**Kick-off: fixed-wing VTOL survey drone**

We are starting a fixed-wing survey drone that takes off and lands vertically. The customer rents mapping equipment to surveyors and quarry operators. Its aircraft change hands weekly, travel in ordinary vans and are often landed badly. We plan 120 a year.

What it must do:
- Carry up to 2 kg of camera. The standard one weighs 1 kg, measures 118 x 116 x 76 mm, hangs from four M4 threads on a 60 x 50 mm pattern, has five downward lenses and takes 12 V.
- Survey at 20 m/s for at least 75 minutes with 2 kg aboard, after up to 3 minutes of hover per flight, landing with a fifth of the charge left.
- Span no more than 2.5 m. Take-off mass 13 kg with the standard camera.
- Run at 44.4 V nominal, to suit the depot's chargers.
- Hold its heading in hover beside steel structures, where a compass fails.

What it must survive:
- Touchdown at 1.2 m/s on mown turf, gravel or concrete, with nothing bent.
- 3 g in any direction, from gusts and handling.
- Whole seasons in full sun. It flies in dry weather only.

Handling:
- One person rigs it in the field. The wings go on and off without tools, and no cable is plugged by hand at the wing.
- Taken down, no piece is longer than 1.6 m.
- Whatever a bad landing usually breaks can be replaced with hand tools.

The maker is a small plastics and light-metal workshop. It has no laminating room, so it cannot lay up composite parts, and it can only use tooling that it cuts itself. Stock composite sections may be bought in.

# The design

**What hover, gusts and the ground ask for**

The two packs weigh 5.04 kg and the camera 1 kg. I estimate just over 8.0 kg for airframe, drives and wiring, so 14.1 kg at take-off and 15.1 kg with 2 kg of camera. The heavier case sizes everything.

- Hover: 15.1 kg is 148 N. The centre of gravity lies about 20 mm ahead of the rotor centre, so a front rotor carries about 39 N.
- Gust: 3 g puts some 200 N on each removable wing panel.
- Touchdown: ½ x 15.1 x 1.2² = 10.9 J.

**Four fixed rotors and a pusher**

Tilting the front rotors would save the fifth motor, but each tilt joint would carry 39 N of thrust in hover and wear in rental use. A tail-sitter needs no extra motors, but it would stand 2.5 m of wing upright in the wind. I choose four fixed lift rotors and a pusher: more drag, no tilting joints.

The rotors stand 808 mm apart lengthwise with 406 mm (16 inch) propellers. The rear tips pass about 11 mm behind the trailing edge. A 17 inch propeller on the same centres would overlap the wing. A 12 inch one would raise hover power by a third.

A front rotor needs 39^1.5 / √(2 x 1.225 x 0.130) = 432 W of ideal power. At a figure of merit of 0.65 and about 7,500 rpm that is 0.85 N·m. The motor gives 0.7 N·m continuously and 1.2 N·m at peak. Hover therefore runs above the continuous rating and is limited to take-off and landing. Peak torque gives about 1.4 times the hover thrust.

**Charge for 75 minutes**

Two six-cell 25 Ah packs in series give 44.4 V. I assume a lift-to-drag ratio of 11, so drag is 13.5 N and useful power 269 W at 20 m/s. At 60% drive efficiency, plus 40 W for electronics, the packs give 11 A. Three minutes of hover at 65 A take 3.25 Ah. The remaining 16.75 Ah of the usable 20 last about 90 minutes.

The pusher needs about 0.6 N·m against 1 N·m rated. The packs sit in the nose, where they balance motor and tail.

**A wing that comes off by hand**

A one-piece wing would be 2.5 m long, so it splits at the fuselage sides. Two bought carbon tubes join it. The 20 x 17 mm main joiner has a section modulus of 375 mm³. The gust's 200 N at 0.5 m gives 100 N·m, or 267 MPa, ignoring relief from the wing's own weight. A 12 x 10 mm tube alone would see over 1,100 MPa. That size serves as the rear joiner, which takes torsion together with the main one.

One over-centre latch a side stops the wing sliding off. A D-sub connector with four 40 A and five 5 A contacts mates as the wing goes home. Each lift branch carries about 18 A in steady hover on spent packs, and up to 28 A for seconds.

**Shells without laminating**

Printing 1.1 m wing panels in sections would leave many joints. Vacuum forming needs only one-sided tools, and 120 sets a year suit them. The sheet is ASA, which stands sunlight: 1.0 mm on the fuselage, 0.7 mm on the wing, 0.5 mm on the tailplane. Forming asks for draft and rounded roofs, and for openings routed afterwards. The fuselage halves meet on strips inside the seam.

Thin sheet buckles early. Full-depth foam stringers, mostly 24 to 30 mm apart, leave at most 27 mm of free skin there, which holds to about 5.5 MPa. Bending goes into 10 x 1.5 mm carbon caps on a plywood web. Ribs, frames and decks are laser-cut plywood that slots together, so the parts locate each other. Tips, blocks and seats are printed ASA.

**Booms and replaceable arms**

Each boom is a 32 x 1 mm aluminium tube, which can be drilled and reamed for the arm collars. At peak thrust, 55 N acts 360 mm ahead of the front saddle, which makes 19.8 N·m. The weakest section is at the 14 mm cable hole between the saddles, where about 470 mm³ remains: 42 MPa at most. Even three times that at the hole's edge is well under the alloy's yield of about 270 MPa. The 25 x 23 mm carbon arms are bonded into turned collars. Two M4 screws and one plug release an arm with its motor and controller. The milled motor mount houses the controller, and its bottom cover is the heat sink.

**Landing on three points**

Two feet on a sprung bow ahead of the wing and a sole under the tail always find the ground. Four boom legs would send landing shocks through the booms into the wings. The bow is 4 mm 7075-T6, about 21 N/mm at each foot. Landing on both feet, with the rotors still carrying the weight, it takes the 10.9 J with 23 mm of travel and 480 N a foot, at a nominal 415 MPa. 6061-T6 would stay bent.

The pusher clears flat ground by only 17.5 mm. The 40 x 84 mm sole keeps the keel on top of turf, and the pusher must not run on the ground. The autopilot is set to lock it until the aircraft has hovered up 10 m, and to stop it before the vertical descent.

**Control surfaces**

Each surface is a formed pan under a flat skin, hung on an aramid strip that also seals the gap. An aileron needs about 0.14 N·m at 20 m/s; its servo and linkage give 0.36 N·m continuously. The elevator needs about 0.1 N·m against 0.29, and the rudder less against 0.28. Servos sit on screwed hatches.

**Wiring, camera and heading**

On spent packs, hover draws 73 A. The main loop is 16 mm² silicone wire with a 100 A fuse in it. The power board feeds each lift controller through a 25 A fuse and the pusher through 30 A, and makes 5, 6 and 12 V. Coaxial leads run to the roof antennas, and two silicone hoses join the pitot tube to its sensor.

The camera hangs on four rubber dampers over a 108 mm belly window. Two satellite antennas 532 mm apart give heading without a compass.

Motors, controllers, servos, propellers, packs, latches, connectors and carbon sections are bought.

**Building and servicing**

Most decks and frames are assembled as a core, bonded into the left fuselage half and closed with the right. Wing structure goes into the lower skin, and the upper skin closes it. Boards go in through the hatches and drives are fitted from outside; propellers go on last. Packs come out through the front hatch.

A bad landing scrapes the keel sole and the wing tips. Bonded on, they would need a workshop, so four tapping screws hold the sole and two hold each tip.

**Check against the brief**

The model that follows doesn't yet contain the wider bow or hinge strips that are safe from sunlight, and that holds up its release.

- Payload 2 kg: hover thrust met, with about 1.4 times that at peak torque. On spent packs the controllers' 28 A limit leaves a front rotor only about 1.3 times; whether that steadies a landing in gusts has to be flight-tested. Motor heating over 3 minutes to be tested.
- Standard camera: met, on its four M4 threads with a 12 V feed.
- 75 minutes at 20 m/s: to be tested; estimate 90. Stall comes near 16.5 m/s at full load, so the speed margin is thin. The autopilot is therefore set to start the lift rotors below 18 m/s and to bank at most 25° on the wing, where the stall comes at 16.5 / √cos 25° = 17.3 m/s. The 18 m/s has to be flight-tested, also in that steepest turn.
- Span 2.5 m: met, just under 2,500 mm.
- Take-off mass 13 kg: missed, about 14.1 kg. Formed sheet with its stiffening is the price of not laminating. Does the buyer accept this, plus the wider bow? If not, over 1.1 kg must come out of packs and structure, which costs flight time and strength.
- 44.4 V: met.
- Heading near steel: to be tested.
- Touchdown at 1.2 m/s: missed on one foot, otherwise to be tested on all three surfaces. The bow stays elastic in nominal stress on both feet; landings on one foot or tail first are not covered by that sum. One foot alone would see √2 x 415 = 587 MPa, above the alloy's yield of about 500, so the bow must be widened. That adds weight and, as a wider bow is stiffer, pulls harder on its screws in the printed block; the width and the screws' hold have to be worked out together. The keel has no spring, so its load in a tail-first landing must be calculated too.
- 3 g: not shown yet. The joiner sees 267 MPa, which has to be set against the bought tube's bending strength; whole wing, bonds, pack and camera mounts to be tested.
- Sun: ASA chosen for it; seasons of exposure to be tested. The aramid hinge strips lie open to the light in their 1.2 mm gaps and lose strength in it, so they need a lightproof cover or another cloth before release. The hatches have no gaskets, so dry weather is a real limit.
- Rigging by one person: to be tested. Wings without tools or hand-plugged cables: met. The tailplane needs a hex key for two M4 screws.
- Longest piece 1.6 m: met, 1,438 mm from pitot tip to pusher shaft.
- Repair with hand tools: met for propellers, arms, gear bow, keel sole and wing tips; missed for the skins, which are bonded. Wings and tailplane can be swapped whole; does the buyer accept workshop repair of fuselage skins?
- No laminating, only self-cut tools: met, with one-sided forming tools and a simple die for the hinge cloth. The rate of 120 a year is to be tested.

design.py (build123d, millimetres) builds the pieces and their assembly, and ends with product, the parts list, where each made piece names the folder of its shop programs. Its other words: bodies: what moves as one, the first standing still; joins: how the copies of a body hold; joints: a tree, each at 0 in the pose drawn; loops: pins that close a linkage; order: each copy with the way it comes from, and how far; show: about six seconds of the product at work; yearly: how many are made in a year; spec: the ratings, loads, sizes and flows of such a product; drives: what moves each axis; tools: tool points with their payload; balances: it walks, flies, swims or balances; harnesses: wires and cables with their ends, holds and runs, cut to length. Part 1 of 4:

FILE: design.py
import functools
import math
from bisect import bisect
from itertools import accumulate
from typing import NamedTuple

from build123d import *

# x runs toward the left wing, y aft, z up; y = 0 is the middle of the four lift rotors.


def sin(degrees):
    return math.sin(math.radians(degrees))


def cos(degrees):
    return math.cos(math.radians(degrees))


GLUE, PARTING, RIM = 0.06, 0.08, 0.16  # a bond line, half of the one between two shells, and the one at a trimmed edge
PLY, THICK_PLY, BACKING = 3, 6, 5  # plywood, that of the boom ribs, and the ASA that takes tapping screws

# Fuselage: y, half width, belly, roof, height of the widest line, fullness above and below it
POD_ROWS = [
    (-476, 8, 202, 218, 210, 2, 2),
    (-468, 26, 184, 236, 210, 2, 2),
    (-450, 49, 161, 255, 210, 2.1, 2.1),
    (-413, 73, 137, 276, 209, 2.2, 2.3),
    (-366, 90, 122, 289, 208, 2.3, 2.6),
    (-300, 101, 112, 298, 208, 2.5, 2.9),
    (-220, 106, 106, 305, 210, 2.7, 3.1),
    (-140, 107, 104, 308, 213, 3, 3.2),
    (-50, 106, 104, 307, 215, 3.4, 3.4),
    (60, 103, 104, 297, 215, 3.6, 3.4),
    (150, 97, 108, 282, 212, 3.6, 3.3),
    (230, 88, 120, 270, 210, 3.3, 3),
    (315, 74, 140, 260, 210, 2.9, 2.7),
    (415, 56, 160, 253, 212, 2.6, 2.6),
    (520, 42, 173, 251, 214, 2.6, 2.8),
    (615, 34, 183, 257, 220, 2.8, 3.2),
    (700, 32, 198, 268, 233, 3.2, 3.4),
    (770, 31, 214, 276, 245, 3.5, 3.5),
    (796, 31, 215, 277, 246, 3.5, 3.5),
]
BLEND = 5  # where the root fairing and the fins leave the pod
CROWN = 0.18  # rounds roof and belly, so that the halves leave their plugs
POD_WALL, THINNING = 1.0, 0.5  # the sheet thins over the trailing edges
NOSE_Y, TAIL_Y, STUB_X, KEEL_FOOT, FIN_TOP = -475, 790, 112.5, 8, 322  # where the shell is trimmed
NOSE_Z, THRUST_Z = POD_ROWS[0][4], POD_ROWS[-1][4]

# One side of an aerofoil, in chords: Bezier points of the nose, where the curve aims and ends, and the slope of the flat that runs on to the trailing edge
INCIDENCE = 2.3  # the wing's flat underside lies level
WING_FOIL = {1: ([(0, 0.042), (0.15, 0.105)], 0.42, 0.68, 0.185), -1: ([(0, 0.028)], 0.08, 0.27, math.tan(math.radians(INCIDENCE)))}
TAIL_FOIL = {1: ([(0, 0.03), (0.15, 0.062)], 0.42, 0.58, 0.1), -1: ([(0, 0.028)], 0.09, 0.27, 0.065)}
FIN_FOIL = ([(0, 0.025)], 0.11, 0.27, 0.085)

# Wing, from the trailing edge of its root
HALF_SPAN, ROOT_X, ROOT_TE_Y, ROOT_Z, DIHEDRAL = 1250, 115, 206, 246, 1
ROOT_CHORD, END_CHORD, END_TE = 330, 224, -52
PANEL = 1065  # root to the tip piece
SKIN = 0.7
EDGE = 0.9  # half the trailing edge's thickness
ROOT = Pos(ROOT_X, ROOT_TE_Y, ROOT_Z) * Rot(-INCIDENCE, 0, 0)
WING = Pos(ROOT_X, ROOT_TE_Y, ROOT_Z) * Rot(0, -DIHEDRAL, 0) * Rot(-INCIDENCE, 0, 0)
# Root fairing on the fuselage: x, leading edge, trailing edge, thickness scale, half thickness of the trailing edge
STUB_ROWS = [(-57, -358, 100, 0.66, 8), (-38, -347, 46, 0.78, 5.4), (-19, -337, 14, 0.89, 3.2), (0, -329.5, -1, 0.95, 1.8)]

WING_ROWS = [(0, -ROOT_CHORD, 0), (PANEL, END_TE - END_CHORD, END_TE)]
# Upturned tip: x, leading edge, trailing edge, thickness scale, rise of the leading and of the trailing edge
TIP_ROWS = [(*WING_ROWS[1], 1, 0, 0), (1086, -268, -53, 0.93, 1, 1), (1105, -251, -54, 0.8, 4, 6), (1119, -215, -54, 0.62, 10, 14),
            (1129, -155, -54, 0.45, 18, 22), (1137, -85, -54, 0.36, 28, 30)]
TIP_LIP = 1.2  # blunts the edge
TIP_WALL, TIP_SPIGOT, TIP_ROOM_END = 1.2, 8, (1114, -222, -75, 0.7, 7.5, 9.5)
TIP_SCREW_YS = (-210, -120)

# Fins: z, leading edge, trailing edge, thickness scale, half thickness of the trailing edge
FIN_TE = 784
FIN_ROWS = [(230, 400, FIN_TE, 1.05, 3), (254, 478, FIN_TE, 1.08, 2.6), (278, 532, FIN_TE, 1, 2.3), (302, 571, FIN_TE, 1, 2.1), (326, 602, FIN_TE, 1.15, 2)]
KEEL_ROWS = [(4, 694, FIN_TE, 1, 1.4), (226, 520, FIN_TE, 1, 1.4)]
FIN_GAP, CAP_FOOT, CAP_END, POST_TOP = 0.15, 298, 756, 318  # the fin cap's plug, and the post that is bonded into it
FIN_STOCK, KEEL_STOCK = [(472, 245), (584, 298)], [(694, 17), (567, 179)]  # y and z at the ends of the flat backs of the leading-edge stock
STOCK_LAND = 0.6  # a square edge on the bed
SOLE = (40, 84, 3)  # keeps the keel on top of turf

# Tailplane, from the middle of its trailing edge: x, leading edge, trailing edge, thickness scale
TAIL = Pos(0, 811, 338)
TAIL_ROWS = [(0, -218, 0, 1), (340, -135, 0, 1)]
TAIL_TIP_ROWS = [TAIL_ROWS[1], (356, -129, 0, 0.95), (370, -119, 0, 0.8), (379, -106, -0.5, 0.55), (383, -88, -1.5, 0.3)]
TAIL_SKIN = 0.5
TAIL_SCREW_YS = (-201, -71)
TAIL_RIB_XS = (105, 215)
TAIL_TUBE, TAIL_TUBE_Y = (8, 6, 440), -142
TAIL_BUSH_D, TAIL_BUSH_L, TAIL_BUSH_Z = 10, 18, -8.5
TAIL_BLOCK_W, TAIL_PAD, TAIL_PAD_YS = 20, 0.5, (-157, -88)
TAIL_LEAD_Y, TAIL_LEAD_D = -112, 13  # way for the elevator lead

# Inside the wing
SPAR_Y, CAP_W, CAP_T = -206, 10, 1.5
BOOM_X, BOOM_RIB_GAP = 325, 64
JOINERS = [(20, 17, 950), (12, 10, 530)]  # outside, bore, length
SLEEVES = [(22, 20.1, 400), (14, 12.1, 155)]
END_PLAY = 0.3
JOINER_AT = [(SPAR_Y - PLY / 2 - SLEEVES[0][0] / 2 - 0.3, 13), (-115, 9.5)]  # y and z at the root
PLUG_Y, PLUG_Z, PLUG_PITCH = -162, 10, 47  # D-sub shell B, layout 9W4
PLUG_FLANGE, PLUG_BODY = 53, 38.7
PLUG_PLATE = 2.5  # sets the mated flanges within the 6.12 to 6.88 of MIL-DTL-24308
LATCH_Y, LATCH_X, KEEPER_X = -185, 36, -13
LATCH_HOLES, KEEPER_HOLES = [(-7, 0), (13, 0)], [(-8.5, 0), (-2, 0)]
ANCHOR_T, ANCHOR_H, ANCHOR_TAB = 6, 7.5, 3.5  # the tapped bars under latch and keeper, tenoned into a rib or frame at each end
# In the root bay, where both joiners carry the torque, the latch's bar and the harness's slack take the place of one
STRINGER_T, STRINGER_NECK, WEB_NECK, WIRE_HOLE = 3, 4, 6, 16
WING_STRINGERS = [(-288, 3, 420), (-262, 3, 863), (-234, 3, 1041), (-176, 125, 1041), (-148, 45, 1041), (-120, 158, 547), (-93, 3, 547), (-66, 3, 547), (-42, 3, 289)]
TAIL_STRINGERS = [(-152, 11, 213), (-116, 11, 283), (-88, 11, 283)]
NOSE_LAP, NOSE_STRIP = 10, 0.5  # the formed strip inside each leading edge, on which both skins lap
GASKET, GASKET_RIM = 3.2, 7  # squeezed 30% on average, which preloads the latch


class Surface(NamedTuple):
    """A control surface cut from the flat rear of an aerofoil, hinged at the upper skin, with its servo in the lower."""
    foils: dict
    rows: list
    wall: float
    x0: float
    x1: float
    hinge_y: float
    servo_x: float
    hand: int  # 1: the servo lies toward -x of its arm
    up: float
    down: float


AILERON = Surface(WING_FOIL, WING_ROWS, SKIN, 552, 1040, -102, 757, 1, 22, 28)
ELEVATOR = Surface(TAIL_FOIL, TAIL_ROWS, TAIL_SKIN, -282, 282, -50, -28, 1, 22, 22)
RUDDER = Surface({1: FIN_FOIL, -1: FIN_FOIL}, KEEL_ROWS, POD_WALL, 30, 192, FIN_TE - 42, 127, -1, 25, 25)
KEEL = Location(Plane((0, 0, 0), x_dir=(0, 0, 1), z_dir=(-1, 0, 0)))
RIB_XS = (150, BOOM_X - BOOM_RIB_GAP / 2, BOOM_X + BOOM_RIB_GAP / 2, AILERON.x0 - PLY, 690, 865, AILERON.x1 + PLY)
HINGE_GAP, END_GAP = 1.2, 1
# Hinges and servo bays
PAN_WALL, PAN_FRONT, STRIP_T, STRIP_FRONT, REAR_SPAR = 0.5, 6, 0.5, 9.5, 12
SERVO_AHEAD, SERVO_Z, SERVO_ARM, ROD_L, ROD_D, ROD_X = 42, 5.4, 20, 46, 2, 4.5
ROD_HOLE = ROD_D + 0.1
SERVO_LUGS = [(-12, -26), (-12, 11)]
BAY_MID, BAY_SIZE, BAY_SCREWS, BAY_PLATE = (-19, -7.5), (62, 59), (53, 50), 1.2
HORN_T, HORN_Y, HORN_W = 1.5, 23, 12
HORN_TAB, HORN_BLOCK = 6, (30, 26)  # the tab comes through the flat skin; a block fills elevator and rudder round the horn

# Openings in the fuselage: half width, front, rear
FRONT_HATCH, CENTRE_HATCH, BELLY_HATCH = (62, -416, -195), (70, -50, 235), (72, -25, 115)
FRONT_LEDGE_FOOT = 234
# Joining strips inside the seam, on which both halves lap
SEAM_LAP, JOINING_T = 13, 0.7
BRIDGE_STRIP, ROOF_STRIP = (SEAM_LAP, -186, -59), (SEAM_LAP, 244, 468)
CHIN_STRIP, WAIST_STRIP, BELLY_STRIP = (SEAM_LAP, -440, -160), (SEAM_LAP, -117, -31), (SEAM_LAP, 121, 550)
ON_BELLY = [BELLY_HATCH, CHIN_STRIP, WAIST_STRIP, BELLY_STRIP]
INLET_D, INLETS = 10, [(-432, 152), (-432, 138)]  # y and angle; the cooling air leaves through the motor plate
SEAM, LEDGE_IN, LEDGE_OUT, BELLY_LEDGE = 0.7, 6, 8, 10
LEDGE_TOP, LEDGE_T = POD_WALL + 0.1, 0.9
CATCH_SIZES = {"Front": (1.6, 3.2), "Centre": (1.15, 2)}  # a latch's flat top and its bolt, under the crown of the hatch
CATCH_HOLES, CATCH_BUTTON = [(x, y) for x in (-6, 6) for y in (-11, 11)], -23
ANTENNA_YS = (-148, 272, 384)  # front stub, whip, rear stub
ANTENNA_D, ANTENNA_HOLE, SEAT_RISE, SEAT_DEPTH = 28, 16, 3.5, 8
SMA_D, SMA_PITCH = 6.35, 25.4 / 36  # 1/4-36 UNS
WHIP_WASHER = (18, 6.4, 1.6)
PITOT_D, PITOT_OUT = 8, 88
SINK = Location(Plane((-37, 620, 221), x_dir=(sin(2.5), cos(2.5), 0), z_dir=(-cos(2.5), sin(2.5), 0)))
SINK_L, SINK_W, SINK_OPENING, SINK_SCREWS = 112, 38, (102, 32), 92
CRUISE_ESC, CRUISE_ESC_SCREWS = (72, 26, 14), [(-26, 0), (26, 0)]
BUTTON_Y, BUTTON_D = 275, 8

# Inside the fuselage
FRAME_YS = (-384, -120, 143, 330, 520)
TRAY_Z, CAMERA_DECK_Z, POWER_DECK_Z = 135.5, 181.5, 153.5
TAB = 36
PACK, PACK_Y, STRAP_YS = (90, 200, 65), -255, (-305, -215)
PACK_PLAY, RAIL_X, RAIL_STOPS, STRAP_DROP = 0.5, 26, (151, 246), 5  # the rails end in stops so high, ahead of the packs and behind them
PACK_YS = [PACK_Y + k * (PACK[1] / 2 + PACK_PLAY) for k in (-1, 1)]
NOSE_RING_Y, NOSE_FRAME_TOP, WAY_X = -459, 215, 66
PACK_PAD = 3
SOCKET_BLOCK, SOCKET_GAP, SOCKET_PITCH = (94, PACK_YS[0] - PACK_PAD - FRAME_YS[0] - PLY / 2, 14), 46, 35
SOCKET, MINUS, PLUS = (27, 14, 18), -6.5, 6.5  # AS150U and its two pins
FUSE, FUSE_AT = (20, 52, 18), (60, -186)
SIDE_X, TENON = 84, 14
SIDE_TENON_YS, SIDE_TENON_ZS, RAIL_TENON_ZS = (-80, -12, 91), (205, 255), (144, 200, 232)
CAMERA, CAMERA_Y, CAMERA_SCREWS, CAMERA_SOCKET = (118, 116, 76), 45, (60, 50), (0, 30)
LENSES = [(0, 0), (36, 0), (-36, 0), (0, 36), (0, -36)]
DAMPER_H, DAMPER_GRID, CAMERA_PLATE_T = 20, (84, 154), 4
CAMERA_DROP, LENS_D, LENS_L, CAMERA_WINDOW, CAMERA_SEAL = 10, 28, 11, 108, 12
BELLY_SCREWS = [(x, y) for x in (-18, 18) for y in (BELLY_HATCH[1] + 5.5, BELLY_HATCH[2] - 5.5)]
BOARD, BOARD_Y, PILOT_DECK_W = (124, 104, 1.6), 202, 96
FEED_HOLES, FEED_HOLE, FEED_PAD = [(50, -35), (50, -21)], 6, 10  # for the battery wires
FUSE_PEGS, FUSE_PEG = [(40, -9), (40, 8.5), (-40, -26.5), (-40, -9), (-40, 8.5)], 2.4  # under the blade fuse holders
STACK_HOLES = [(x, y) for x in (-42, 42) for y in (156, 222)]
LOW_POST, HIGH_POST = 8, 40
BOARD_Z = POWER_DECK_Z + PLY / 2 + LOW_POST
PILOT_DECK_Z = BOARD_Z + BOARD[2] + HIGH_POST + PLY / 2
PILOT, PILOT_Y, PILOT_PAD = (44, 70, 16), 189, 3
MODULE, MODULE_X, MODULE_Y = (36, 56, 13), 21, 294
# Sockets on top of the autopilot: x, y, pins (JST GH)
PILOT_SOCKETS = {"pulses": (9, 28, 12), "power": (-12, 28, 6), "gnss": (12, 14, 6), "radio": (-12, 14, 6), "button": (12, 0, 3), "air": (-12, -24, 4)}

# Landing gear
GEAR_Y, GEAR_T, GEAR_W, GEAR_TIP_W = -140, 4, 38, 20
GEAR_FLAT, GEAR_R, GEAR_ANGLE, GEAR_LEG, GEAR_TOP = 56, 40, 58, 88, 102.3
GEAR_SCREWS, GEAR_SEAT, GEAR_WAIST = (36, 18), (54, 60), 52  # the bow is wider where it is drilled
GEAR_LAND = 2  # the saddle ends so far outside the screws, and the bow rocks on its edges without prying them

# Booms
ROTOR_Y = 404
BOOM_D, BOOM_WALL, BOOM_YS = 32, 1, (-141, 229)
BOOM_SEAT = BOOM_D + 0.1
CUFF_ROWS, CUFF_TOP = [(-134, 17.5), (-122, 18.4), (-112, 21.5), (-104, 26)], 17.4  # y and half width of the flare from the boom into the leading edge
ARM_D, ARM_BORE = 25, 23
COLLAR_D, COLLAR_RING, COLLAR_L, COLLAR_LIP, COLLAR_WAY = 34, 7, 50, 12, 22
KEY_AT, KEY_ANGLES = 37, (-35, 35)  # two screws from below hold and clock each arm
SADDLE_YS, SADDLE_W, SADDLE_DROP, SADDLE_PITCH, SADDLE_EAR, HARDPOINT_T = (-243, -80), 14, 18, 46, 4, 6
BOOM_HOLE = 14
MOUNT_D, MOUNT_TOP, MOUNT_FLOOR, MOUNT_ROOF, MOUNT_WALL = 50, 15, -16, 2.5, 1.5
NECK_D, NECK_Y, NECK_END, NECK_SEAT = 29, 48, 74, 47
LUG_W, LUG_Z, CLAMP_Y, CLAMP_Z, SLIT = 12, -23, 67, -19, 2
SLIT_END, WIRE_WAY, SHAFT_HOLE, COVER_TAP, COVER_DRILL = 51, 21, 12, 7, 8.5
COVER_T, COVER_SCREWS = 1, [(-20.5, 4), (20.5, 4)]
PHASE_SLOT = (0, 34, 16, 9)  # x, y, length, width
LIFT_ESC, LIFT_ESC_Y, LIFT_ESC_SCREWS, ESC_THREAD = (24, 40, 9), 2, [(0, -14), (0, 14)], 6.5
ARM_PIN_Y, DRAIN_D = 57, 3  # a cross pin clocks each mount on its arm
SPRING_PIN_D = 4  # nominal diameter: that of the drilled hole
SPRING_PIN_L = 30  # length
SPRING_PIN_WALL = 0.8  # wall thickness
SPRING_PIN_CHAMFER = 0.75  # length of the tapered ends
SPRING_PIN_SLOT = 0.48  # slot width, fitted


class Motor(NamedTuple):
    bell: float
    height: float
    stator: float
    stack: float
    circle: float
    thread: float
    stud: float


LIFT_MOTOR = Motor(60, 34, 52, 14, 25, 3, 5)  # four M3 on a 25 circle
CRUISE_MOTOR = Motor(50, 56, 42, 32, 30, 4, 24)  # four M4 on a 30 circle
SHAFT, BEARING_D, BEARING_W, MOTOR_FOOT = 6, 15, 5, 5  # ball bearings 696
LIFT_PROP, PUSHER = (406, 137, 36, 6), (457, 254, 32, 12)  # diameter, pitch, widest chord, hub thickness
PROP_SCREWS = 12
PLATE_SLOT = (18, 17, 7)  # radius, length and width of the slots for air and the phase wires
BULKHEAD_T, MOTOR_PLATE_T, PLATE_SCREWS = 4, 3, 42


# ---------------------------------------------------------------- lofted forms

@functools.cache
def pod_rows(count=48):
    """The fuselage's rows at even steps, on curves that pass through POD_ROWS without overshoot."""
    steps = [math.hypot(b[0] - a[0], 3 * (b[1] - a[1])) for a, b in zip(POD_ROWS, POD_ROWS[1:])]
    rates = [[(v - u) / h for u, v in zip(a, b)] for a, b, h in zip(POD_ROWS, POD_ROWS[1:], steps)]
    slopes = [rates[0], *([2 * p * q / (p + q) if p * q > 0 else 0 for p, q in zip(a, b)] for a, b in zip(rates, rates[1:])), rates[-1]]
    run, rows = [0, *accumulate(steps)], []
    for i in range(count):
        s = i * run[-1] / (count - 1)
        k = min(bisect(run, s), len(steps)) - 1
        t, h = (s - run[k]) / steps[k], steps[k]
        rows.append([(1 + 2 * t) * (1 - t) ** 2 * a + t * (1 - t) ** 2 * h * p + t * t * (3 - 2 * t) * b + t * t * (t - 1) * h * q
                     for a, b, p, q in zip(POD_ROWS[k], POD_ROWS[k + 1], slopes[k], slopes[k + 1])])
    return rows


def row_at(rows, at):
    """The row between two rows of a table, by its first column."""
    k = min(max(bisect(rows, at, key=lambda r: r[0]), 1), len(rows) - 1)
    a, b = rows[k - 1], rows[k]
    return [u + (v - u) * (at - a[0]) / (b[0] - a[0]) for u, v in zip(a, b)]


def pod_point(y, angle, inset=0.0):
    """A point of the fuselage's skin, angle degrees round from the roof toward +x, and inset below the surface."""
    def skin(y, angle):
        _, half, belly, roof, mid, above, below = row_at(pod_rows(1500), y)
        high, n = (roof - mid, above) if cos(angle) > 0 else (mid - belly, below)
        r = (abs(sin(angle)) ** n + abs(cos(angle)) ** n) ** (-1 / n)
        across = r * sin(angle)
        return Vector(half * across, y, mid + high * r * cos(angle) * (1 - CROWN * across ** 2 * (1 - across ** 2) ** 4))
    if not inset:
        return skin(y, angle)
    normal = (skin(y, angle + 0.1) - skin(y, angle - 0.1)).cross(skin(y + 0.1, angle) - skin(y - 0.1, angle)).normalized()
    return skin(y, angle) - Vector(normal.X, 0, normal.Z) * (inset / (1 - normal.Y ** 2))


def pod_curve(y, inset=0.0, first=0, last=180):
    """The skin's section at y between two angles."""
    angles = [first + (last - first) * k / 18 for k in range(19)]
    ways = [(pod_point(y, a + 0.1, inset) - pod_point(y, a - 0.1, inset)) * ((last - first) / 18 / 0.2) for a in (first, last)]
    return Edge.make_spline([pod_point(y, a, inset) for a in angles], ways, parameters=list(range(19)), scale=False)


def closed(edges, back=(0, 0, 0)):
    """A face from a run of edges, closed by a straight line that lies the vector back behind their ends."""
    a, b = edges[0] @ 0, edges[-1] @ 1
    corners = [b, b + back, a + back, a] if Vector(back).length else [b, a]
    return Face(Wire([*edges, *(Edge.make_line(p, q) for p, q in zip(corners, corners[1:]))]))


def lofted(faces, ruled=False):
    return Solid.make_loft([f.outer_wire() for f in faces], ruled)


def foil_points(foil, lead, trail, thick=1.0, edge=EDGE, inset=0.0):
    """Points (y, height) of one side of an aerofoil: its Bezier polygon, the end of its flat, and its blunt trailing edge. inset gives the inside of a skin."""
    nose, aim, end, slope = foil
    chord = trail - edge / 2 - lead
    points = [(lead, 0), *((lead + t * chord, h * chord * thick + edge) for t, h in [*nose, *((t, slope * (1 - t)) for t in (aim, end, 1))]), (trail, 0)]
    ways = [Vector(b[0] - a[0], b[1] - a[1]).normalized() for a, b in zip(points, points[1:])]
    inward = [Vector(w.Y, -w.X) for w in [ways[0], *ways, Vector(-ways[-1].X, ways[-1].Y)]]
    shifts = [(a + b) * (inset / (1 + a.dot(b))) for a, b in zip(inward, inward[1:])]
    return [(p[0] + s.X, p[1] + s.Y) for p, s in zip(points, shifts)]


def foil_edges(points):
    return [Edge.make_bezier(*points[:-2]), Edge.make_line(*points[-3:-1]), Edge.make_line(*points[-2:])]


def foil_half(foils, side, x, *sizes, inset=0.0, past=0.0):
    """The upper (1) or lower (-1) half of a wing section at x, reaching past beyond the chord plane."""
    return closed(foil_edges([(x, y, side * h) for y, h in foil_points(foils[side], *sizes, inset=inset)]), (0, 0, -side * past))


def foil_whole(foils, x, *sizes, inset=0.0):
    upper, lower = ([(x, y, side * h) for y, h in foil_points(foils[side], *sizes, inset=inset)] for side in (1, -1))
    return Face(Wire([*foil_edges(upper), *foil_edges(lower)[::-1]]))


def swept(rows, inset, longer=0.0):
    """Rows whose swept edges are drawn in so far that a skin inset deep keeps its thickness there."""
    out = []
    for k, (at, lead, trail, *rest) in enumerate(rows):
        a, b = rows[max(k - 1, 0)], rows[min(k + 1, len(rows) - 1)]
        more = [inset * (math.hypot(1, (b[i] - a[i]) / (b[0] - a[0])) - 1) for i in (1, 2)]
        out.append((at, lead + more[0], trail - more[1] + longer, *rest))
    return out


def fin_half(z, *sizes, inset=0.0):
    """Half a fin's section at z, with a rounded trailing edge."""
    *nose, flat, (trail, _) = foil_points(FIN_FOIL, *sizes, inset=inset)
    rear = [*(row_at([nose[-1], flat], y) for y in (trail - 2 * flat[1], trail)), (trail, 0)]
    nose, rear = ([(h, y, z) for y, h in points] for points in (nose, rear))
    return closed([Edge.make_bezier(*nose), Edge.make_line(nose[-1], rear[0]), Edge.make_bezier(*rear)])


def fin_loft(rows, inset):
    return lofted([fin_half(*row, inset=inset) for row in swept(rows, inset, THINNING * inset)], rows == KEEL_ROWS)


@functools.cache
def fuselage_half(inset=0.0, past=0.0):
    """The left half of pod, root fairing and both fins before trimming, or of the room inside them."""
    longer = THINNING * inset
    limbs = [lofted([foil_whole(WING_FOIL, *row, inset=inset) for row in swept(STUB_ROWS, inset, longer)]).moved(ROOT),
             fin_loft(FIN_ROWS, inset), fin_loft(KEEL_ROWS, inset)]
    with BuildPart() as half:
        add(lofted([closed([pod_curve(row[0], inset)]) for row in pod_rows()]))
        for limb in limbs:
            add(limb)
            fillet(half.edges(Select.NEW).filter_by(lambda e: e.center().X > 0.1), BLEND + inset / 2)
        if past:
            extrude(max(half.faces().filter_by(Plane.YZ), key=lambda f: f.area), past, (-1, 0, 0))
    return half.part


@functools.cache
def fuselage_shell():
    trim = Solid.make_box(STUB_X - PARTING, TAIL_Y - NOSE_Y, FIN_TOP - KEEL_FOOT, Plane((PARTING, NOSE_Y, KEEL_FOOT)))
    with BuildPart() as shell:
        add(fuselage_half())
        add(trim, mode=Mode.INTERSECT)
        add(fuselage_half(POD_WALL, 2), mode=Mode.SUBTRACT)
    return shell.part


@functools.cache
def wing_half(side, inset=0.0, past=0.0, over=0.0):
    return lofted([foil_half(WING_FOIL, side, *row_at(WING_ROWS, x), inset=inset, past=past) for x in (-over, PANEL + over)], True)


@functools.cache
def tail_half(side, inset=0.0, past=0.0):
    with BuildPart() as half:
        add(lofted([foil_half(TAIL_FOIL, side, *row, inset=inset, past=past) for row in TAIL_ROWS], True))
        add(lofted([foil_half(TAIL_FOIL, side, *row, inset=inset, past=past) for row in TAIL_TIP_ROWS]))
        if inset:
            split(bisect_by=Plane.YZ.offset(TAIL_TIP_ROWS[-1][0] - inset), keep=Keep.BOTTOM)
        mirror(about=Plane.YZ)
    return half.part


def pod_patch(opening, inset, reach, over):
    """The pod's roof or belly round an opening, as a solid: reach degrees to each side, and over stations beyond each end."""
    middle, (_, front, rear) = 180 * (opening in ON_BELLY), opening
    ys = [row[0] for row in pod_rows()]
    return lofted([closed([pod_curve(y, inset, middle - reach, middle + reach)], (0, 0, 0)) for y in ys[bisect(ys, front) - over:bisect(ys, rear) + over]])


def opening_prism(opening, grow=0.0, radius=2.0):
    half, front, rear = opening
    with BuildPart(mode=Mode.PRIVATE) as prism:
        with BuildSketch(Plane((0, (front + rear) / 2, NOSE_Z))):
            sizes = 2 * (half + grow), rear - front + 2 * grow
            RectangleRounded(*sizes, radius) if radius else Rectangle(*sizes)
        extrude(amount=-120 if opening in ON_BELLY else 120)
    return prism.part


def pod_z(x, y, side=1, inset=0.0):
    """Height of the roof (1) or the belly (-1) over a point of the plan."""
    low, high = 0, 90
    for _ in range(24):
        angle = (low + high) / 2
        point = pod_point(y, angle if side > 0 else 180 - angle, inset)
        low, high = (angle, high) if point.X < abs(x) else (low, angle)
    return point.Z


def pod_x(y, z, inset=0.0):
    """Half the pod's width at a height below its widest line."""
    return row_at([(p.Z, p.X) for p in (pod_point(y, angle, inset) for angle in range(150, 89, -1))], z)[1]


def foil_z(foils, rows, side, x, y, inset=0.0):
    """Height of an aerofoil's upper or lower skin over a point of its plan."""
    points = foil_points(foils[side], *row_at(rows, x)[1:], inset=inset)
    curve = Edge.make_bezier(*points[:-2])
    return side * row_at([tuple(curve @ (k / 120)) for k in range(121)] + [points[-2]], y)[1]


def tangent_plane(height, x, y):
    """The plane that touches the surface height(x, y), with its normal upward."""
    origin, along, aft = (Vector(u, v, height(u, v)) for u, v in ((x, y), (x + 1, y), (x, y + 1)))
    return Plane(origin, x_dir=along - origin, z_dir=(along - origin).cross(aft - origin))


def skin_z(s, side, x, y, inset=0.0):
    return foil_z(s.foils, s.rows, side, x, y, inset)


def skin_plane(s, side, x, y, inset=0.0):
    return tangent_plane(lambda u, v: skin_z(s, side, u, v, inset), x, y)


def foil_room(foils, sizes, inset, end=None, point=lambda y, z: (y, z)):
    """The section inside an aerofoil's skins, cut off at end or where it gets thinner than 2.5."""
    upper, lower = (foil_points(foils[side], *sizes, inset=inset) for side in (1, -1))
    if end is None:
        end = row_at([(row_at(upper[-3:-1], y)[1] + row_at(lower[-3:-1], y)[1], y) for y in (sizes[1], sizes[0])], 2.5)[1]
    edges = []
    for side, points in ((1, upper), (-1, lower)):
        nose = Edge.make_bezier(*(point(y, side * h) for y, h in points[:-2]))
        if end > points[-3][0]:
            edges.append([nose, Edge.make_line(nose @ 1, point(end, side * row_at(points[-3:-1], end)[1]))])
        else:
            edges.append([nose.trim(0, row_at([((nose @ (k / 200)).X, k / 200) for k in range(201)], end)[1])])
    face = Face(Wire([*edges[0], Edge.make_line(edges[0][-1] @ 1, edges[1][-1] @ 1), *edges[1][::-1]]))
    return -face if face.normal_at().Z < 0 else face


def spot(place, x=0.0, y=0.0, z=0.0):
    return (place * Pos(x, y, z)).position


def way(place, x, y, z):
    return spot(place, x, y, z) - spot(place)


def plate(sketch, thickness=PLY):
    with BuildPart() as part:
        extrude(sketch.sketch, amount=thickness / 2, both=True)
    return part.part


def tube(outside, bore, length):
    with BuildPart() as part:
        with BuildSketch():
            Circle(outside / 2)
            Circle(bore / 2, mode=Mode.SUBTRACT)
        extrude(amount=length)
    return part.part


def turned(*profile):
    """A piece revolved about z from points (radius, z)."""
    with BuildPart() as part:
        with BuildSketch(Plane.XZ):
            Polygon(*profile, align=None)
        revolve(axis=Axis.Z)
    return part.part


def bush(bore, *outside):
    return turned((bore / 2, outside[0][1]), *outside, (bore / 2, outside[-1][1]))


def mirrored(piece):
    with BuildPart() as part:
        add(piece.mirror(Plane.YZ))
    return part.part


def grid(pitches, x=0.0, y=0.0):
    return [(x + i * pitches[0] / 2, y + j * pitches[1] / 2) for i in (-1, 1) for j in (-1, 1)]


UP, DOWN = (Align.CENTER, Align.CENTER, Align.MIN), (Align.CENTER, Align.CENTER, Align.MAX)
PILOT_HOLE = 1.7  # for 2.2 tapping screws


# ---------------------------------------------------------------- control surfaces and their drives

def hinge_plane(s):
    """On the hinge line under the upper skin, in the plane of horn and servo arm."""
    return skin_plane(s, 1, s.servo_x, s.hinge_y, s.wall)


def bay_place(s):
    """On the inside of the lower skin, under the servo's arm."""
    hinge, bay = hinge_plane(s), Location(skin_plane(s, -1, s.servo_x, s.hinge_y - SERVO_AHEAD, s.wall))
    return bay * Pos((hinge.origin - spot(bay, z=SERVO_Z)).dot(hinge.x_dir), 0, 0)


def servo_place(s):
    """On the servo's shaft, which is parallel to the hinge."""
    along, bay, lug = hinge_plane(s).x_dir, bay_place(s), s.hand * SERVO_LUGS[0][0]
    return Location(Plane(spot(bay, lug, 0, SERVO_Z) - along * lug, x_dir=along, z_dir=along.cross(way(bay, 0, 1, 0))))


def surface_cutout(s):
    """The outline that is routed out of both skins for the surface."""
    with BuildSketch(mode=Mode.PRIVATE) as outline:
        with Locations(((s.x0 + s.x1) / 2, s.hinge_y - HINGE_GAP / 2)):
            RectangleRounded(s.x1 - s.x0, row_at(s.rows, s.x0)[2] - s.hinge_y + 4, 2, align=(Align.CENTER, Align.MIN))
    return outline.sketch


def bay_cutout(s):
    middle = spot(bay_place(s), s.hand * BAY_MID[0], BAY_MID[1])
    with BuildSketch(mode=Mode.PRIVATE) as outline:
        with Locations((middle.X, middle.Y)):
            RectangleRounded(BAY_SIZE[0] + 1, BAY_SIZE[1] + 1, 4.5)
    return outline.sketch


def surface_corners(s):
    ends = (s.x0 + END_GAP, s.x1 - END_GAP)
    plan = [(x, s.hinge_y + HINGE_GAP / 2) for x in ends] + [(x, row_at(s.rows, x)[2] - 0.2) for x in ends[::-1]]
    return [tuple(hinge_plane(s).to_local_coords(Vector(x, y, skin_z(s, 1, x, y, s.wall))))[:2] for x, y in plan]


def surface_skin(s):
    with BuildSketch() as outline:
        Polygon(*surface_corners(s), align=None)
        with Locations((0, HORN_Y)):
            Rectangle(HORN_T + 0.3, HORN_TAB + 0.3, mode=Mode.SUBTRACT)
    return plate(outline, s.wall)


def pan_body(s, inset=0.0, past=0.0):
    """The wedge under a surface's flat skin: bevelled in front to clear the wing, drafted at the ends."""
    hinge, (a, b, c, d) = hinge_plane(s), surface_corners(s)
    floor = Plane(Location(hinge).inverse() * Location(skin_plane(s, -1, s.servo_x, s.hinge_y)))
    aft = Vector(d[1] - c[1], c[0] - d[0]).normalized()
    sides = [(floor.origin, -floor.z_dir), ((0, PAN_FRONT), (0, -cos(24), -sin(24))), (c, aft - Vector(0, 0, 0.1)), (a, (-1, 0, -0.07)), (b, (1, 0, -0.07))]
    with BuildPart(mode=Mode.PRIVATE) as wedge:
        with Locations((0, 0, past)):
            Box(1200, 300, 60, align=DOWN)
        for origin, normal in sides:
            split(bisect_by=Plane(Vector(origin), z_dir=normal).offset(-inset), keep=Keep.BOTTOM)
    return wedge.part


def horn_slot():
    with BuildSketch(mode=Mode.PRIVATE) as slot:
        with Locations((0, HORN_Y)):
            SlotCenterToCenter(HORN_W, HORN_T + 0.2, rotation=90)
    return slot.sketch


def surface_pan(s):
    with BuildPart() as pan:
        add(pan_body(s, past=-PARTING))
        add(pan_body(s, PAN_WALL, 1), mode=Mode.SUBTRACT)
        extrude(horn_slot(), amount=-40, mode=Mode.SUBTRACT)
    return pan.part


def surface_horn(s):
    _, y, z = hinge_plane(s).to_local_coords(spot(servo_place(s), 0, ROD_L, -SERVO_ARM))
    front, rear, under = HORN_Y - HORN_W / 2, HORN_Y + HORN_W / 2, z + SERVO_ARM - SERVO_Z - 1
    with BuildSketch() as outline:
        Polygon((rear, 0), (front, 0), (front, under), (y - 2.5, z + 2.5), (y + 1.5, z - 3.2), (rear, under - 2), align=None)
        with Locations((HORN_Y, 0)):
            Rectangle(HORN_TAB, 2)
        with Locations((y, z)):
            Circle(4)
            Circle(ROD_HOLE / 2, mode=Mode.SUBTRACT)
    return plate(outline, HORN_T)


def horn_block(s):
    with BuildPart() as block:
        add(pan_body(s, PAN_WALL + 0.1))
        with Locations((0, HORN_Y)):
            Box(*HORN_BLOCK, 40, mode=Mode.INTERSECT)
        extrude(horn_slot(), amount=-40, mode=Mode.SUBTRACT)
    return block.part


def hinge_strip(s):  # aramid cloth
    (x0, _), (x1, _) = surface_corners(s)[:2]
    with BuildSketch() as outline:
        with Locations((x0 + 1, -STRIP_FRONT)):
            Rectangle(x1 - x0 - 2, STRIP_FRONT + PAN_FRONT - 0.5, align=Align.MIN)
    return plate(outline, STRIP_T)


def spar_edge(s, side, xs, y, inset):
    return [(x, skin_z(s, side, x, y, s.wall + inset)) for x in xs]


def rear_spar(s):
    xs, y = (s.x0 - PLY / 2, s.x1 + PLY / 2), s.hinge_y - REAR_SPAR + PLY / 2
    with BuildSketch() as outline:
        Polygon(*spar_edge(s, -1, xs, y, GLUE), *spar_edge(s, 1, xs[::-1], y, GLUE), align=None)
    return plate(outline)


def make_aileron_skin():
    return surface_skin(AILERON)


def make_aileron_pan_left():
    return surface_pan(AILERON)


def make_aileron_pan_right():
    return mirrored(surface_pan(AILERON))


def make_aileron_horn():
    return surface_horn(AILERON)


def make_aileron_hinge():
    return hinge_strip(AILERON)


def make_aileron_spar():
    return rear_spar(AILERON)


def make_elevator_skin():
    return surface_skin(ELEVATOR)


def make_elevator_pan():
    return surface_pan(ELEVATOR)


def make_elevator_horn():
    return surface_horn(ELEVATOR)


def make_elevator_block():
    return horn_block(ELEVATOR)


def make_elevator_hinge():
    return hinge_strip(ELEVATOR)


def make_elevator_spar():
    return rear_spar(ELEVATOR)


def make_rudder_skin():
    return surface_skin(RUDDER)


def make_rudder_pan():
    return surface_pan(RUDDER)


def make_rudder_horn():
    return surface_horn(RUDDER)


def make_rudder_block():
    return horn_block(RUDDER)


def make_rudder_hinge():
    return hinge_strip(RUDDER)


def make_servo_frame():
    with BuildSketch() as outline:
        RectangleRounded(BAY_SIZE[0] + 11, BAY_SIZE[1] + 9, 8)
        RectangleRounded(BAY_SIZE[0] - 13, BAY_SIZE[1] - 14, 5, mode=Mode.SUBTRACT)
        with Locations(*grid(BAY_SCREWS)):
            Circle(PILOT_HOLE / 2, mode=Mode.SUBTRACT)
    return plate(outline, BACKING)


def make_servo_hatch_left():
    with BuildPart() as hatch:
        with BuildSketch():
            with Locations(BAY_MID):
                RectangleRounded(*BAY_SIZE, 4)
            RectangleRounded(3.6, 30, 1.5, mode=Mode.SUBTRACT)
            with Locations(*grid(BAY_SCREWS, *BAY_MID)):
                Circle(1.3, mode=Mode.SUBTRACT)
        extrude(amount=-BAY_PLATE)
        with BuildSketch():
            with Locations(*SERVO_LUGS):
                Circle(3)
        extrude(amount=SERVO_Z - 1)
        with Locations(*SERVO_LUGS):
            Hole(PILOT_HOLE / 2)
    return hatch.part


def make_servo_hatch_right():
    return mirrored(make_servo_hatch_left())


def make_servo():
    with BuildPart() as servo:
        with BuildSketch(Plane.YZ.offset(-4)):
            with Locations((-7.5, 0)):
                RectangleRounded(30, 10, 1.5)
        extrude(amount=-35)
        with Locations(*SERVO_LUGS):
            Box(8, 7, 2)
            Cylinder(1.25, 2, mode=Mode.SUBTRACT)
        with Locations(Plane.YZ.offset(-4)):
            Cylinder(2.55, 8, mode=Mode.SUBTRACT)
    return servo.part


def make_servo_arm():  # with the splined output shaft
    with BuildPart() as arm:
        with BuildSketch(Plane.YZ):
            Circle(4)
            Polygon((-3, 0), (-2.5, -SERVO_ARM), (2.5, -SERVO_ARM), (3, 0), align=None)
            with Locations((0, -SERVO_ARM)):
                Circle(2.6)
                Circle(ROD_HOLE / 2, mode=Mode.SUBTRACT)
        extrude(amount=1, both=True)
        with BuildSketch(Plane.YZ):
            Circle(2.5)
        extrude(amount=-7.95)
    return arm.part


ROD_BEND, ROD_TIP = 3, -4


def make_pushrod():
    with BuildPart() as rod:
        with BuildLine() as path:
            FilletPolyline((ROD_TIP, 0), (ROD_X, 0), (ROD_X, ROD_L), (ROD_TIP, ROD_L), radius=ROD_BEND)
        with BuildSketch(Plane.YZ.offset(ROD_TIP)):
            Circle(ROD_D / 2)
        sweep(path=path.line)
    return rod.part


# ---------------------------------------------------------------- wing

def circles(d, *centres):
    with BuildSketch(mode=Mode.PRIVATE) as holes:
        with Locations(*centres):
            Circle(d / 2)
    return holes.sketch


def wing_cutouts(side):
    if side > 0:
        return [surface_cutout(AILERON), circles(3.4, *((LATCH_X + x, LATCH_Y + y) for x, y in LATCH_HOLES))]
    return [surface_cutout(AILERON), bay_cutout(AILERON), circles(BOOM_HOLE + 1.2, (BOOM_X, PLUG_Y)),
            circles(2.5, *((PANEL - TIP_SPIGOT / 2, y) for y in TIP_SCREW_YS)),
            circles(4.6, *((BOOM_X + k * SADDLE_PITCH / 2, y) for k in (-1, 1) for y in SADDLE_YS))]


def skin(outside, inside, side, cutouts):
    with BuildPart() as shell:
        add(outside)
        add(inside, mode=Mode.SUBTRACT)
        for outline in cutouts:
            extrude(Pos(0, 0, -20) * outline, amount=60, mode=Mode.SUBTRACT)
        split(bisect_by=Plane.XY.offset(side * PARTING), keep=Keep.TOP if side > 0 else Keep.BOTTOM)
    return shell.part


@functools.cache
def wing_skin(side):
    return skin(wing_half(side), wing_half(side, SKIN, 1, 1), side, wing_cutouts(side))


def make_wing_upper_left():
    return wing_skin(1)


def make_wing_lower_left():
    return wing_skin(-1)


def make_wing_upper_right():
    return mirrored(wing_skin(1))


def make_wing_lower_right():
    return mirrored(wing_skin(-1))


def joiner_centre(k, x):
    """Where a joiner, which is level, passes the station x of the wing."""
    a, b = (spot(WING.inverse() * ROOT, u, *JOINER_AT[k]) for u in (0, 100))
    return row_at([tuple(a), tuple(b)], x)[1:]


SPAR_XS = (PLY, RIB_XS[-1] - PLY / 2)
NOSE_XS = [(SPAR_XS[0] + 1, SPAR_XS[1] - 2), (TAIL_BLOCK_W / 2 + 1, TAIL_ROWS[1][0] - 4)]


def web_edge(side, x):
    """Height of the spar web's upper or lower edge."""
    return row_at(spar_edge(AILERON, side, SPAR_XS, SPAR_Y + (side < 0) * CAP_W / 2, CAP_T + GLUE + (side > 0) * 0.15), x)[1]


def rib_thickness(x):
    return THICK_PLY if x in RIB_XS[1:3] else PLY


def web_lap(x):
    """Height at which a rib and the spar web are halved together. A rib that rings the sleeve keeps its depth; there the sleeve splices the web."""
    return web_edge(-1, x) + WEB_NECK if x < SLEEVES[0][2] else (web_edge(1, x) + web_edge(-1, x)) / 2


def stringer_edge(s, side, x, y):
    return side * min(side * skin_z(s, side, x, y + k * STRINGER_T / 2, s.wall + GLUE) for k in (-1, 1))


def stringer_lap(s, x, y):
    """Height at which a rib and a stringer are halved together."""
    low, high = (stringer_edge(s, side, x, y) for side in (-1, 1))
    return low + (STRINGER_NECK if x in RIB_XS[1:3] else min(2 * STRINGER_NECK, (high - low) / 2))


def stringer(s, y, x0, x1):
    xs, bay = [x0 + (x1 - x0) * k / 6 for k in range(7)], spot(bay_place(s), *BAY_MID)
    with BuildSketch() as outline:
        Polygon(*((x, stringer_edge(s, side, x, y)) for side in (-1, 1) for x in xs[::-side]), align=None)
        for x in RIB_XS if s == AILERON else TAIL_RIB_XS:
            if x0 < x < x1:
                with Locations((x, stringer_lap(s, x, y))):
                    Rectangle(rib_thickness(x) + 0.2, 40, align=(Align.CENTER, Align.MIN), mode=Mode.SUBTRACT)
        if abs(y - bay.Y) < BAY_SIZE[1] / 2:  # bridges the servo
            with Locations((abs(bay.X), stringer_edge(s, -1, abs(bay.X), y))):
                RectangleRounded(BAY_SIZE[0] + 14, 4 * SERVO_Z + 0.6, 1, mode=Mode.SUBTRACT)
    return plate(outline, STRINGER_T)


def make_wing_stringer_a():
    return stringer(AILERON, *WING_STRINGERS[0])


def make_wing_stringer_b():
    return stringer(AILERON, *WING_STRINGERS[1])


def make_wing_stringer_c():
    return stringer(AILERON, *WING_STRINGERS[2])


def make_wing_stringer_d():
    return stringer(AILERON, *WING_STRINGERS[3])


def make_wing_stringer_e():
    return stringer(AILERON, *WING_STRINGERS[4])


def make_wing_stringer_f():
    return stringer(AILERON, *WING_STRINGERS[5])


def make_wing_stringer_g():
    return stringer(AILERON, *WING_STRINGERS[6])


def make_wing_stringer_h():
    return stringer(AILERON, *WING_STRINGERS[7])


def make_wing_stringer_i():
    return stringer(AILERON, *WING_STRINGERS[8])


def nose_place(s):
    """A nose strip's own frame: on its rim at the inner end, x along the leading edge, z ahead."""
    a, b = (Vector(x, row_at(s.rows, x)[1] + NOSE_LAP, 0) for x in NOSE_XS[s == ELEVATOR])
    return Location(Plane(a, x_dir=b - a, z_dir=(b - a).cross(Vector(0, 0, 1)))), round((b - a).length)


def nose_body(s, inset, over=0.0):
    """What lies inset behind the skins of a leading edge, reaching over beyond the strip's ends."""
    place, length = nose_place(s)
    body = lofted([foil_room(s.foils, row_at(s.rows, x)[1:], s.wall + inset, point=lambda y, z: (x, y, z)) for x in (-20, s.rows[1][0] + 20)], True)
    return body.moved(place.inverse()) & Solid.make_box(length + 2 * over, 60, 30, Plane((-over, -30, -min(over, 2))))


def nose_strip(s):
    with BuildPart() as strip:
        add(nose_body(s, GLUE))
        add(nose_body(s, GLUE + NOSE_STRIP, 1), mode=Mode.SUBTRACT)
    return strip.part


def make_wing_nose_strip_left():
    return nose_strip(AILERON)


def make_wing_nose_strip_right():
    return mirrored(nose_strip(AILERON))


def rib_notches(s, x, stringers):
    """What a rib gives up to the nose strip and the stringers."""
    sizes = row_at(s.rows, x + rib_thickness(x) / 2)[1:]
    with BuildSketch(mode=Mode.PRIVATE) as notches:
        with Locations((sizes[0], 0)):
            Rectangle(2 * NOSE_LAP + 2, 60)
        add(foil_room(s.foils, sizes, s.wall + NOSE_STRIP + 2 * GLUE), mode=Mode.SUBTRACT)
        for y, x0, x1 in stringers:
            if x0 < x < x1:
                with Locations((y, stringer_lap(s, x, y) + 0.1)):
                    Rectangle(STRINGER_T + 0.2, 30, align=(Align.CENTER, Align.MAX))
    return notches.sketch


def mortise(place, x):
    """The hole (y, z) for the tenon of an anchor whose top edge passes through place, at the station x."""
    tenon = place * Pos(0, 0, ANCHOR_TAB / 2 - ANCHOR_H)
    _, y, z = row_at([tuple(spot(tenon)), tuple(spot(tenon, 1))], x)
    with BuildSketch(mode=Mode.PRIVATE) as hole:
        with Locations((y, z)):
            Rectangle(ANCHOR_T + 0.3, ANCHOR_TAB + 0.4, rotation=math.degrees(math.asin(way(place, 0, 1, 0).Z)))
    return hole.sketch

def wing_rib(x):
    sizes = row_at(WING_ROWS, x + rib_thickness(x) / 2)[1:]
    short = AILERON.x0 < x < AILERON.x1
    inside = lambda side, y: skin_z(AILERON, side, x, y, SKIN)
    with BuildSketch() as rib:
        add(foil_room(WING_FOIL, sizes, SKIN + GLUE, AILERON.hinge_y - REAR_SPAR - PLY / 2 if short else None))
        for k, (outside, _, length) in enumerate(SLEEVES):
            if x < length:
                with Locations(tuple(joiner_centre(k, x))):
                    Circle(outside / 2 + 0.1, mode=Mode.SUBTRACT)
        if x <= RIB_XS[0]:
            add(mortise(WING.inverse() * LATCH_ANCHOR, x), mode=Mode.SUBTRACT)
        if x < PLY:
            with Locations((PLUG_Y, PLUG_Z)):
                RectangleRounded(PLUG_BODY + 1, 12, 3, mode=Mode.SUBTRACT)
                with GridLocations(PLUG_PITCH, 0, 2, 1):
                    Circle(1.7, mode=Mode.SUBTRACT)
        elif x < RIB_XS[-1]:
            add(rib_notches(AILERON, x, WING_STRINGERS), mode=Mode.SUBTRACT)
            for side in (1, -1):
                with Locations((SPAR_Y, web_edge(side, x) + side * (5 - 0.1))):
                    Rectangle(CAP_W + 0.2, 10, mode=Mode.SUBTRACT)
            with Locations((SPAR_Y, web_lap(x))):
                Rectangle(PLY + 0.15, 30, align=(Align.CENTER, Align.MAX), mode=Mode.SUBTRACT)
            with Locations((PLUG_Y, (inside(1, PLUG_Y) + inside(-1, PLUG_Y)) / 2)):
                Circle(WIRE_HOLE / 2, mode=Mode.SUBTRACT)
        if x in RIB_XS[1:3]:
            for y in SADDLE_YS:
                with Locations((y, inside(-1, y))):
                    Rectangle(SADDLE_W + 1.6, 2 * HARDPOINT_T + 0.3, rotation=INCIDENCE, mode=Mode.SUBTRACT)
    return plate(rib, rib_thickness(x))


def make_root_rib():
    return wing_rib(PLY / 2)


def make_joiner_rib():
    return wing_rib(RIB_XS[0])


def make_inner_boom_rib():
    return wing_rib(RIB_XS[1])


def make_outer_boom_rib():
    return wing_rib(RIB_XS[2])


def make_aileron_rib():
    return wing_rib(RIB_XS[3])


def make_servo_rib():
    return wing_rib(RIB_XS[4])


def make_outer_rib():
    return wing_rib(RIB_XS[5])


def make_tip_rib():
    return wing_rib(RIB_XS[6])


def make_spar_web():
    with BuildSketch() as web:
        Polygon(*((x, web_edge(-1, x)) for x in SPAR_XS), *((x, web_edge(1, x)) for x in SPAR_XS[::-1]), align=None)
        for x in RIB_XS[:-1]:
            with Locations((x, web_lap(x))):
                Rectangle(rib_thickness(x) + 0.15, 40, align=(Align.CENTER, Align.MIN), mode=Mode.SUBTRACT)
    return plate(web)


def make_spar_cap():
    with BuildPart() as cap:
        Box(SPAR_XS[1] - SPAR_XS[0] - 1.5, CAP_W, CAP_T)
    return cap.part


def make_hardpoint():
    with BuildSketch() as bar:
        Rectangle(BOOM_RIB_GAP + THICK_PLY, SADDLE_W)
        SlotOverall(30, 6, mode=Mode.SUBTRACT)
        with GridLocations(SADDLE_PITCH, 0, 2, 1):
            Circle(2, mode=Mode.SUBTRACT)
    return plate(bar, HARDPOINT_T)


def sleeve_plug(k):  # stops a joiner at the end of its sleeve
    with BuildSketch() as plug:
        Circle(JOINERS[k][0] / 2 - 0.05)
    return plate(plug)


def make_main_sleeve_plug():
    return sleeve_plug(0)


def make_rear_sleeve_plug():
    return sleeve_plug(1)


def make_root_gasket():
    with BuildSketch() as gasket:
        add(foil_room(WING_FOIL, WING_ROWS[0][1:], 0))
        add(foil_room(WING_FOIL, WING_ROWS[0][1:], GASKET_RIM), mode=Mode.SUBTRACT)
        with Locations(JOINER_AT[1]):
            Circle(SLEEVES[1][0] / 2 + 0.5, mode=Mode.SUBTRACT)
    return plate(gasket, GASKET)


TIP = Location(Plane((PANEL - TIP_SPIGOT, SPAR_Y, 0), x_dir=(0, 1, 1), z_dir=(1, 0, 0)))  # the tip's own frame: it stands on its spigot, across the printer's bed
TIP_SCREWS = [Location(skin_plane(AILERON, -1, PANEL - TIP_SPIGOT / 2, y)) * Rot(180, 0, 0) for y in TIP_SCREW_YS]  # through the lower skin into the spigot


@functools.cache
def make_wing_tip_left():  # screwed on, filled and painted
    def risen(x, lead, trail, front, rear):
        return lambda y, z: (x, y, z + row_at([(lead, front), (trail, rear)], y)[1])

    def outside(x, lead, trail, thick, *rise):
        sides = [[risen(x, lead, trail, *rise)(y, side * h) for y, h in foil_points(WING_FOIL[side], lead, trail, thick)] for side in (1, -1)]
        return Face(Wire([*foil_edges(sides[0]), *foil_edges(sides[1])[::-1]]))

    def inside(inset, x, lead, trail, thick, *rise):
        return foil_room(WING_FOIL, (lead, trail, thick), inset, point=risen(x, lead, trail, *rise))

    root = TIP_ROWS[0][1:]
    body = lofted([outside(*row) for row in TIP_ROWS]).split(Plane.YZ.offset(HALF_SPAN - ROOT_X - TIP_LIP), Keep.BOTTOM)
    lip = Solid.extrude(body.faces().sort_by(Axis.X)[-1], (TIP_LIP, 0, 0))
    spigot = lofted([inside(SKIN + 0.12, x, *root) for x in (PANEL - TIP_SPIGOT, PANEL)], True)
    room = lofted([*(inside(SKIN + TIP_WALL + 0.1, x, *root) for x in (PANEL - TIP_SPIGOT - 1, PANEL + 2)),
                   *(inside(TIP_WALL + 0.4, x, lead + 2, *rest) for x, lead, *rest in [*TIP_ROWS[1:3], TIP_ROOM_END])], True)
    with BuildPart() as tip:
        add([solid.moved(TIP.inverse()) for solid in (body, lip, spigot)])
        add(room.moved(TIP.inverse()), mode=Mode.SUBTRACT)
        with Locations(*(TIP.inverse() * Pos(PANEL - TIP_SPIGOT / 2, y, skin_z(AILERON, -1, PANEL, y, SKIN + 0.7)) for y in TIP_SCREW_YS)):  # bosses for the screws
            Box(TIP_SPIGOT, 9, 7, align=UP)
        with Locations(*(TIP.inverse() * place for place in TIP_SCREWS)):
            Cylinder(PILOT_HOLE / 2, 14, mode=Mode.SUBTRACT)
    return tip.part


def make_wing_tip_right():
    return mirrored(make_wing_tip_left())


FAIRING_ROWS = [(-45, 2, 1), (-36, 8, 3), (-20, 13, 6.5), (0, 16, 9.5)]  # ahead of the trailing edge, half width, height


def make_boom_fairing():
    with BuildPart() as fairing:
        for y, half, high in FAIRING_ROWS:
            with BuildSketch(Plane.XZ.offset(-y)):
                Ellipse(high, half, rotation=-90)
        loft()
        split(bisect_by=Plane.XY)
    return fairing.part


LATCH = WING * Location(skin_plane(AILERON, 1, LATCH_X, LATCH_Y))
KEEPER = ROOT * Location(tangent_plane(lambda x, y: foil_z(WING_FOIL, STUB_ROWS, 1, x, y), KEEPER_X, LATCH_Y))
LATCH_T, BAIL_Z, HOOK_X = 0.8, 3.2, 4
LATCH_ANCHOR, KEEPER_ANCHOR = LATCH * Pos(0, 0, -SKIN - GLUE), KEEPER * Pos(0, 0, -POD_WALL - 0.1)


def backing(place, x0, x1, holes, tapped, fall=0.0):
    """A tapped bar on edge under the skin, between the faces x0 and x1 of two ribs; its outer end falls away with the skin."""
    face = lambda x, z, past=0.0: ((x + past - spot(place, z=z).X) / way(place, 1, 0, 0).X, z)
    step = ANCHOR_TAB - ANCHOR_H
    with BuildPart() as bar:
        with BuildSketch():
            Polygon(face(x0, 0), face(x0, step), face(x0, step, 0.3 - PLY), face(x0, -ANCHOR_H, 0.3 - PLY), face(x1, -ANCHOR_H, PLY - 0.3), face(x1, step, PLY - 0.3),
                    face(x1, step), face(x1, -fall), (holes[1][0] + 5, 0), align=None)
        extrude(amount=ANCHOR_T / 2, both=True)
        if tapped:
            with Locations(*holes):
                Cylinder(1.5, 3 * ANCHOR_H, rotation=(90, 0, 0), mode=Mode.SUBTRACT)
    return bar.part


def make_latch_backing(tapped=True):
    return backing(WING.inverse() * LATCH_ANCHOR, PLY + GLUE, RIB_XS[0] - PLY / 2 - GLUE, LATCH_HOLES, tapped, 0.1)


def make_keeper_backing(tapped=True):
    return backing(KEEPER_ANCHOR, SIDE_X + PLY / 2 + GLUE, STUB_X - PLY - GLUE, KEEPER_HOLES, tapped)


def make_wing_latch():
    hook = spot(LATCH.inverse() * KEEPER, HOOK_X, 0, BAIL_Z).X
    with BuildPart() as latch:
        with Locations((0, 0, 1.2)):  # lever, folded down past centre
            Box(46, 11.6, 4.8, align=UP)
            fillet(latch.edges().filter_by(Axis.X).group_by(Axis.Z)[-1], 1.2)
            Box(46, 10, 4, align=UP, mode=Mode.SUBTRACT)
        with Locations(*LATCH_HOLES):
            Hole(3)
        Box(44, 10, LATCH_T, align=UP)  # base and its pivot block
        with Locations((-18, 0)):
            Box(8, 10, 5.2, align=UP)
        with Locations(*LATCH_HOLES):
            Hole(1.6)
        with BuildSketch(Plane.XY.offset(BAIL_Z)):  # bail
            with Locations((hook - 1.8, 0)):
                RectangleRounded(-hook - 8, 15.2, 2, align=(Align.MIN, Align.CENTER))
            with Locations((hook - 0.05, 0)):
                Rectangle(60, 11.6, align=(Align.MIN, Align.CENTER), mode=Mode.SUBTRACT)
        extrude(amount=0.9, both=True)
        with Locations((hook + 3, 0, BAIL_Z + 0.5)):
            Box(-hook - 27, 12, LATCH_T, align=(Align.MIN, Align.CENTER, Align.CENTER))
    return latch.part


def make_latch_keeper():
    with BuildPart() as keeper:
        with BuildSketch():
            with Locations((-3.25, 0)):
                RectangleRounded(17.5, 16, 2.5)
            with Locations(*KEEPER_HOLES):
                Circle(1.6, mode=Mode.SUBTRACT)
        extrude(amount=LATCH_T)
        with BuildSketch(Plane.XZ):
            Polygon((HOOK_X, 0), (HOOK_X + 1.2, 0), (HOOK_X + 1.2, 6), (HOOK_X - 1, 7), (HOOK_X - 1.4, 6.2), (HOOK_X, 5.4), align=None)
        extrude(amount=4, both=True)
    return keeper.part


def root_connector(male):  # D-sub 9W4, mating face toward +z
    with BuildPart() as connector:
        with BuildSketch():
            RectangleRounded(PLUG_FLANGE, 12.5, 1)
            with GridLocations(PLUG_PITCH, 0, 2, 1):
                Circle(1.6, mode=Mode.SUBTRACT)
        extrude(amount=1 if male else -1)
        with BuildSketch():
            RectangleRounded(PLUG_BODY, 10, 3)
        extrude(amount=-5)
        with BuildSketch():
            RectangleRounded(*((PLUG_BODY + 1.2, 9.4, 3) if male else (PLUG_BODY - 0.4, 7.8, 2.3)))
            if male:
                RectangleRounded(PLUG_BODY + 0.2, 8.4, 2.5, mode=Mode.SUBTRACT)
        extrude(amount=6.4)
    return connector.part


# ---------------------------------------------------------------- booms and drives

UNDER = [WING * Location(skin_plane(AILERON, -1, BOOM_X, PLUG_Y)) * Pos(0, (y - PLUG_Y) / cos(INCIDENCE), 0) for y in (*SADDLE_YS, PLUG_Y)]
ROTOR_X, BOOM_HOLE_Y, BOOM_Z = spot(UNDER[2], z=-SADDLE_DROP)
BOOM_KEYS = [Pos(0, y) * Rot(0, 180 + angle, 0) for y in (BOOM_YS[0] + KEY_AT, BOOM_YS[1] - KEY_AT) for angle in KEY_ANGLES]
COLLAR_KEYS = [Pos(0, 0, -KEY_AT) * Rot(0, 0, angle) * Rot(90, 0, 0) for angle in KEY_ANGLES]


def make_boom():
    with BuildPart() as boom:
        with BuildSketch(Plane.XZ.offset(-BOOM_YS[1])):
            Circle(BOOM_D / 2)
            Circle(BOOM_D / 2 - BOOM_WALL, mode=Mode.SUBTRACT)
        extrude(amount=BOOM_YS[1] - BOOM_YS[0])
        with Locations((0, BOOM_HOLE_Y)):
            Cylinder(BOOM_HOLE / 2, BOOM_D, align=UP, mode=Mode.SUBTRACT)
        with Locations(*BOOM_KEYS):
            Cylinder(2.05, BOOM_D, align=UP, mode=Mode.SUBTRACT)
    return boom.part


def make_boom_cuff():
    with BuildPart() as cuff:
        for y, half in CUFF_ROWS:
            with BuildSketch(Plane.XZ.offset(-y)):
                Ellipse(half, CUFF_TOP)
        loft()
        with BuildSketch(Plane.XZ):
            Circle(BOOM_D / 2 + 0.1)
        extrude(amount=-BOOM_YS[0], mode=Mode.SUBTRACT)
        split(bisect_by=Plane.XY.offset(1))
    return cuff.part


def make_saddle():
    with BuildPart() as saddle:
        with BuildSketch() as outline:
            Circle(SADDLE_DROP - 0.2)
            with Locations((0, SADDLE_DROP)):
                Rectangle(SADDLE_PITCH + 10, SADDLE_EAR, align=(Align.CENTER, Align.MAX))
            fillet(outline.vertices().filter_by(lambda v: abs(v.X) < SADDLE_DROP and v.Y > 1), 3.2)
            Circle(BOOM_SEAT / 2, mode=Mode.SUBTRACT)
        extrude(amount=SADDLE_W / 2, both=True)
        with BuildSketch(Plane.XZ):
            with GridLocations(SADDLE_PITCH, 0, 2, 1):
                Circle(2.25)
        extrude(amount=-SADDLE_DROP, mode=Mode.SUBTRACT)
    return saddle.part
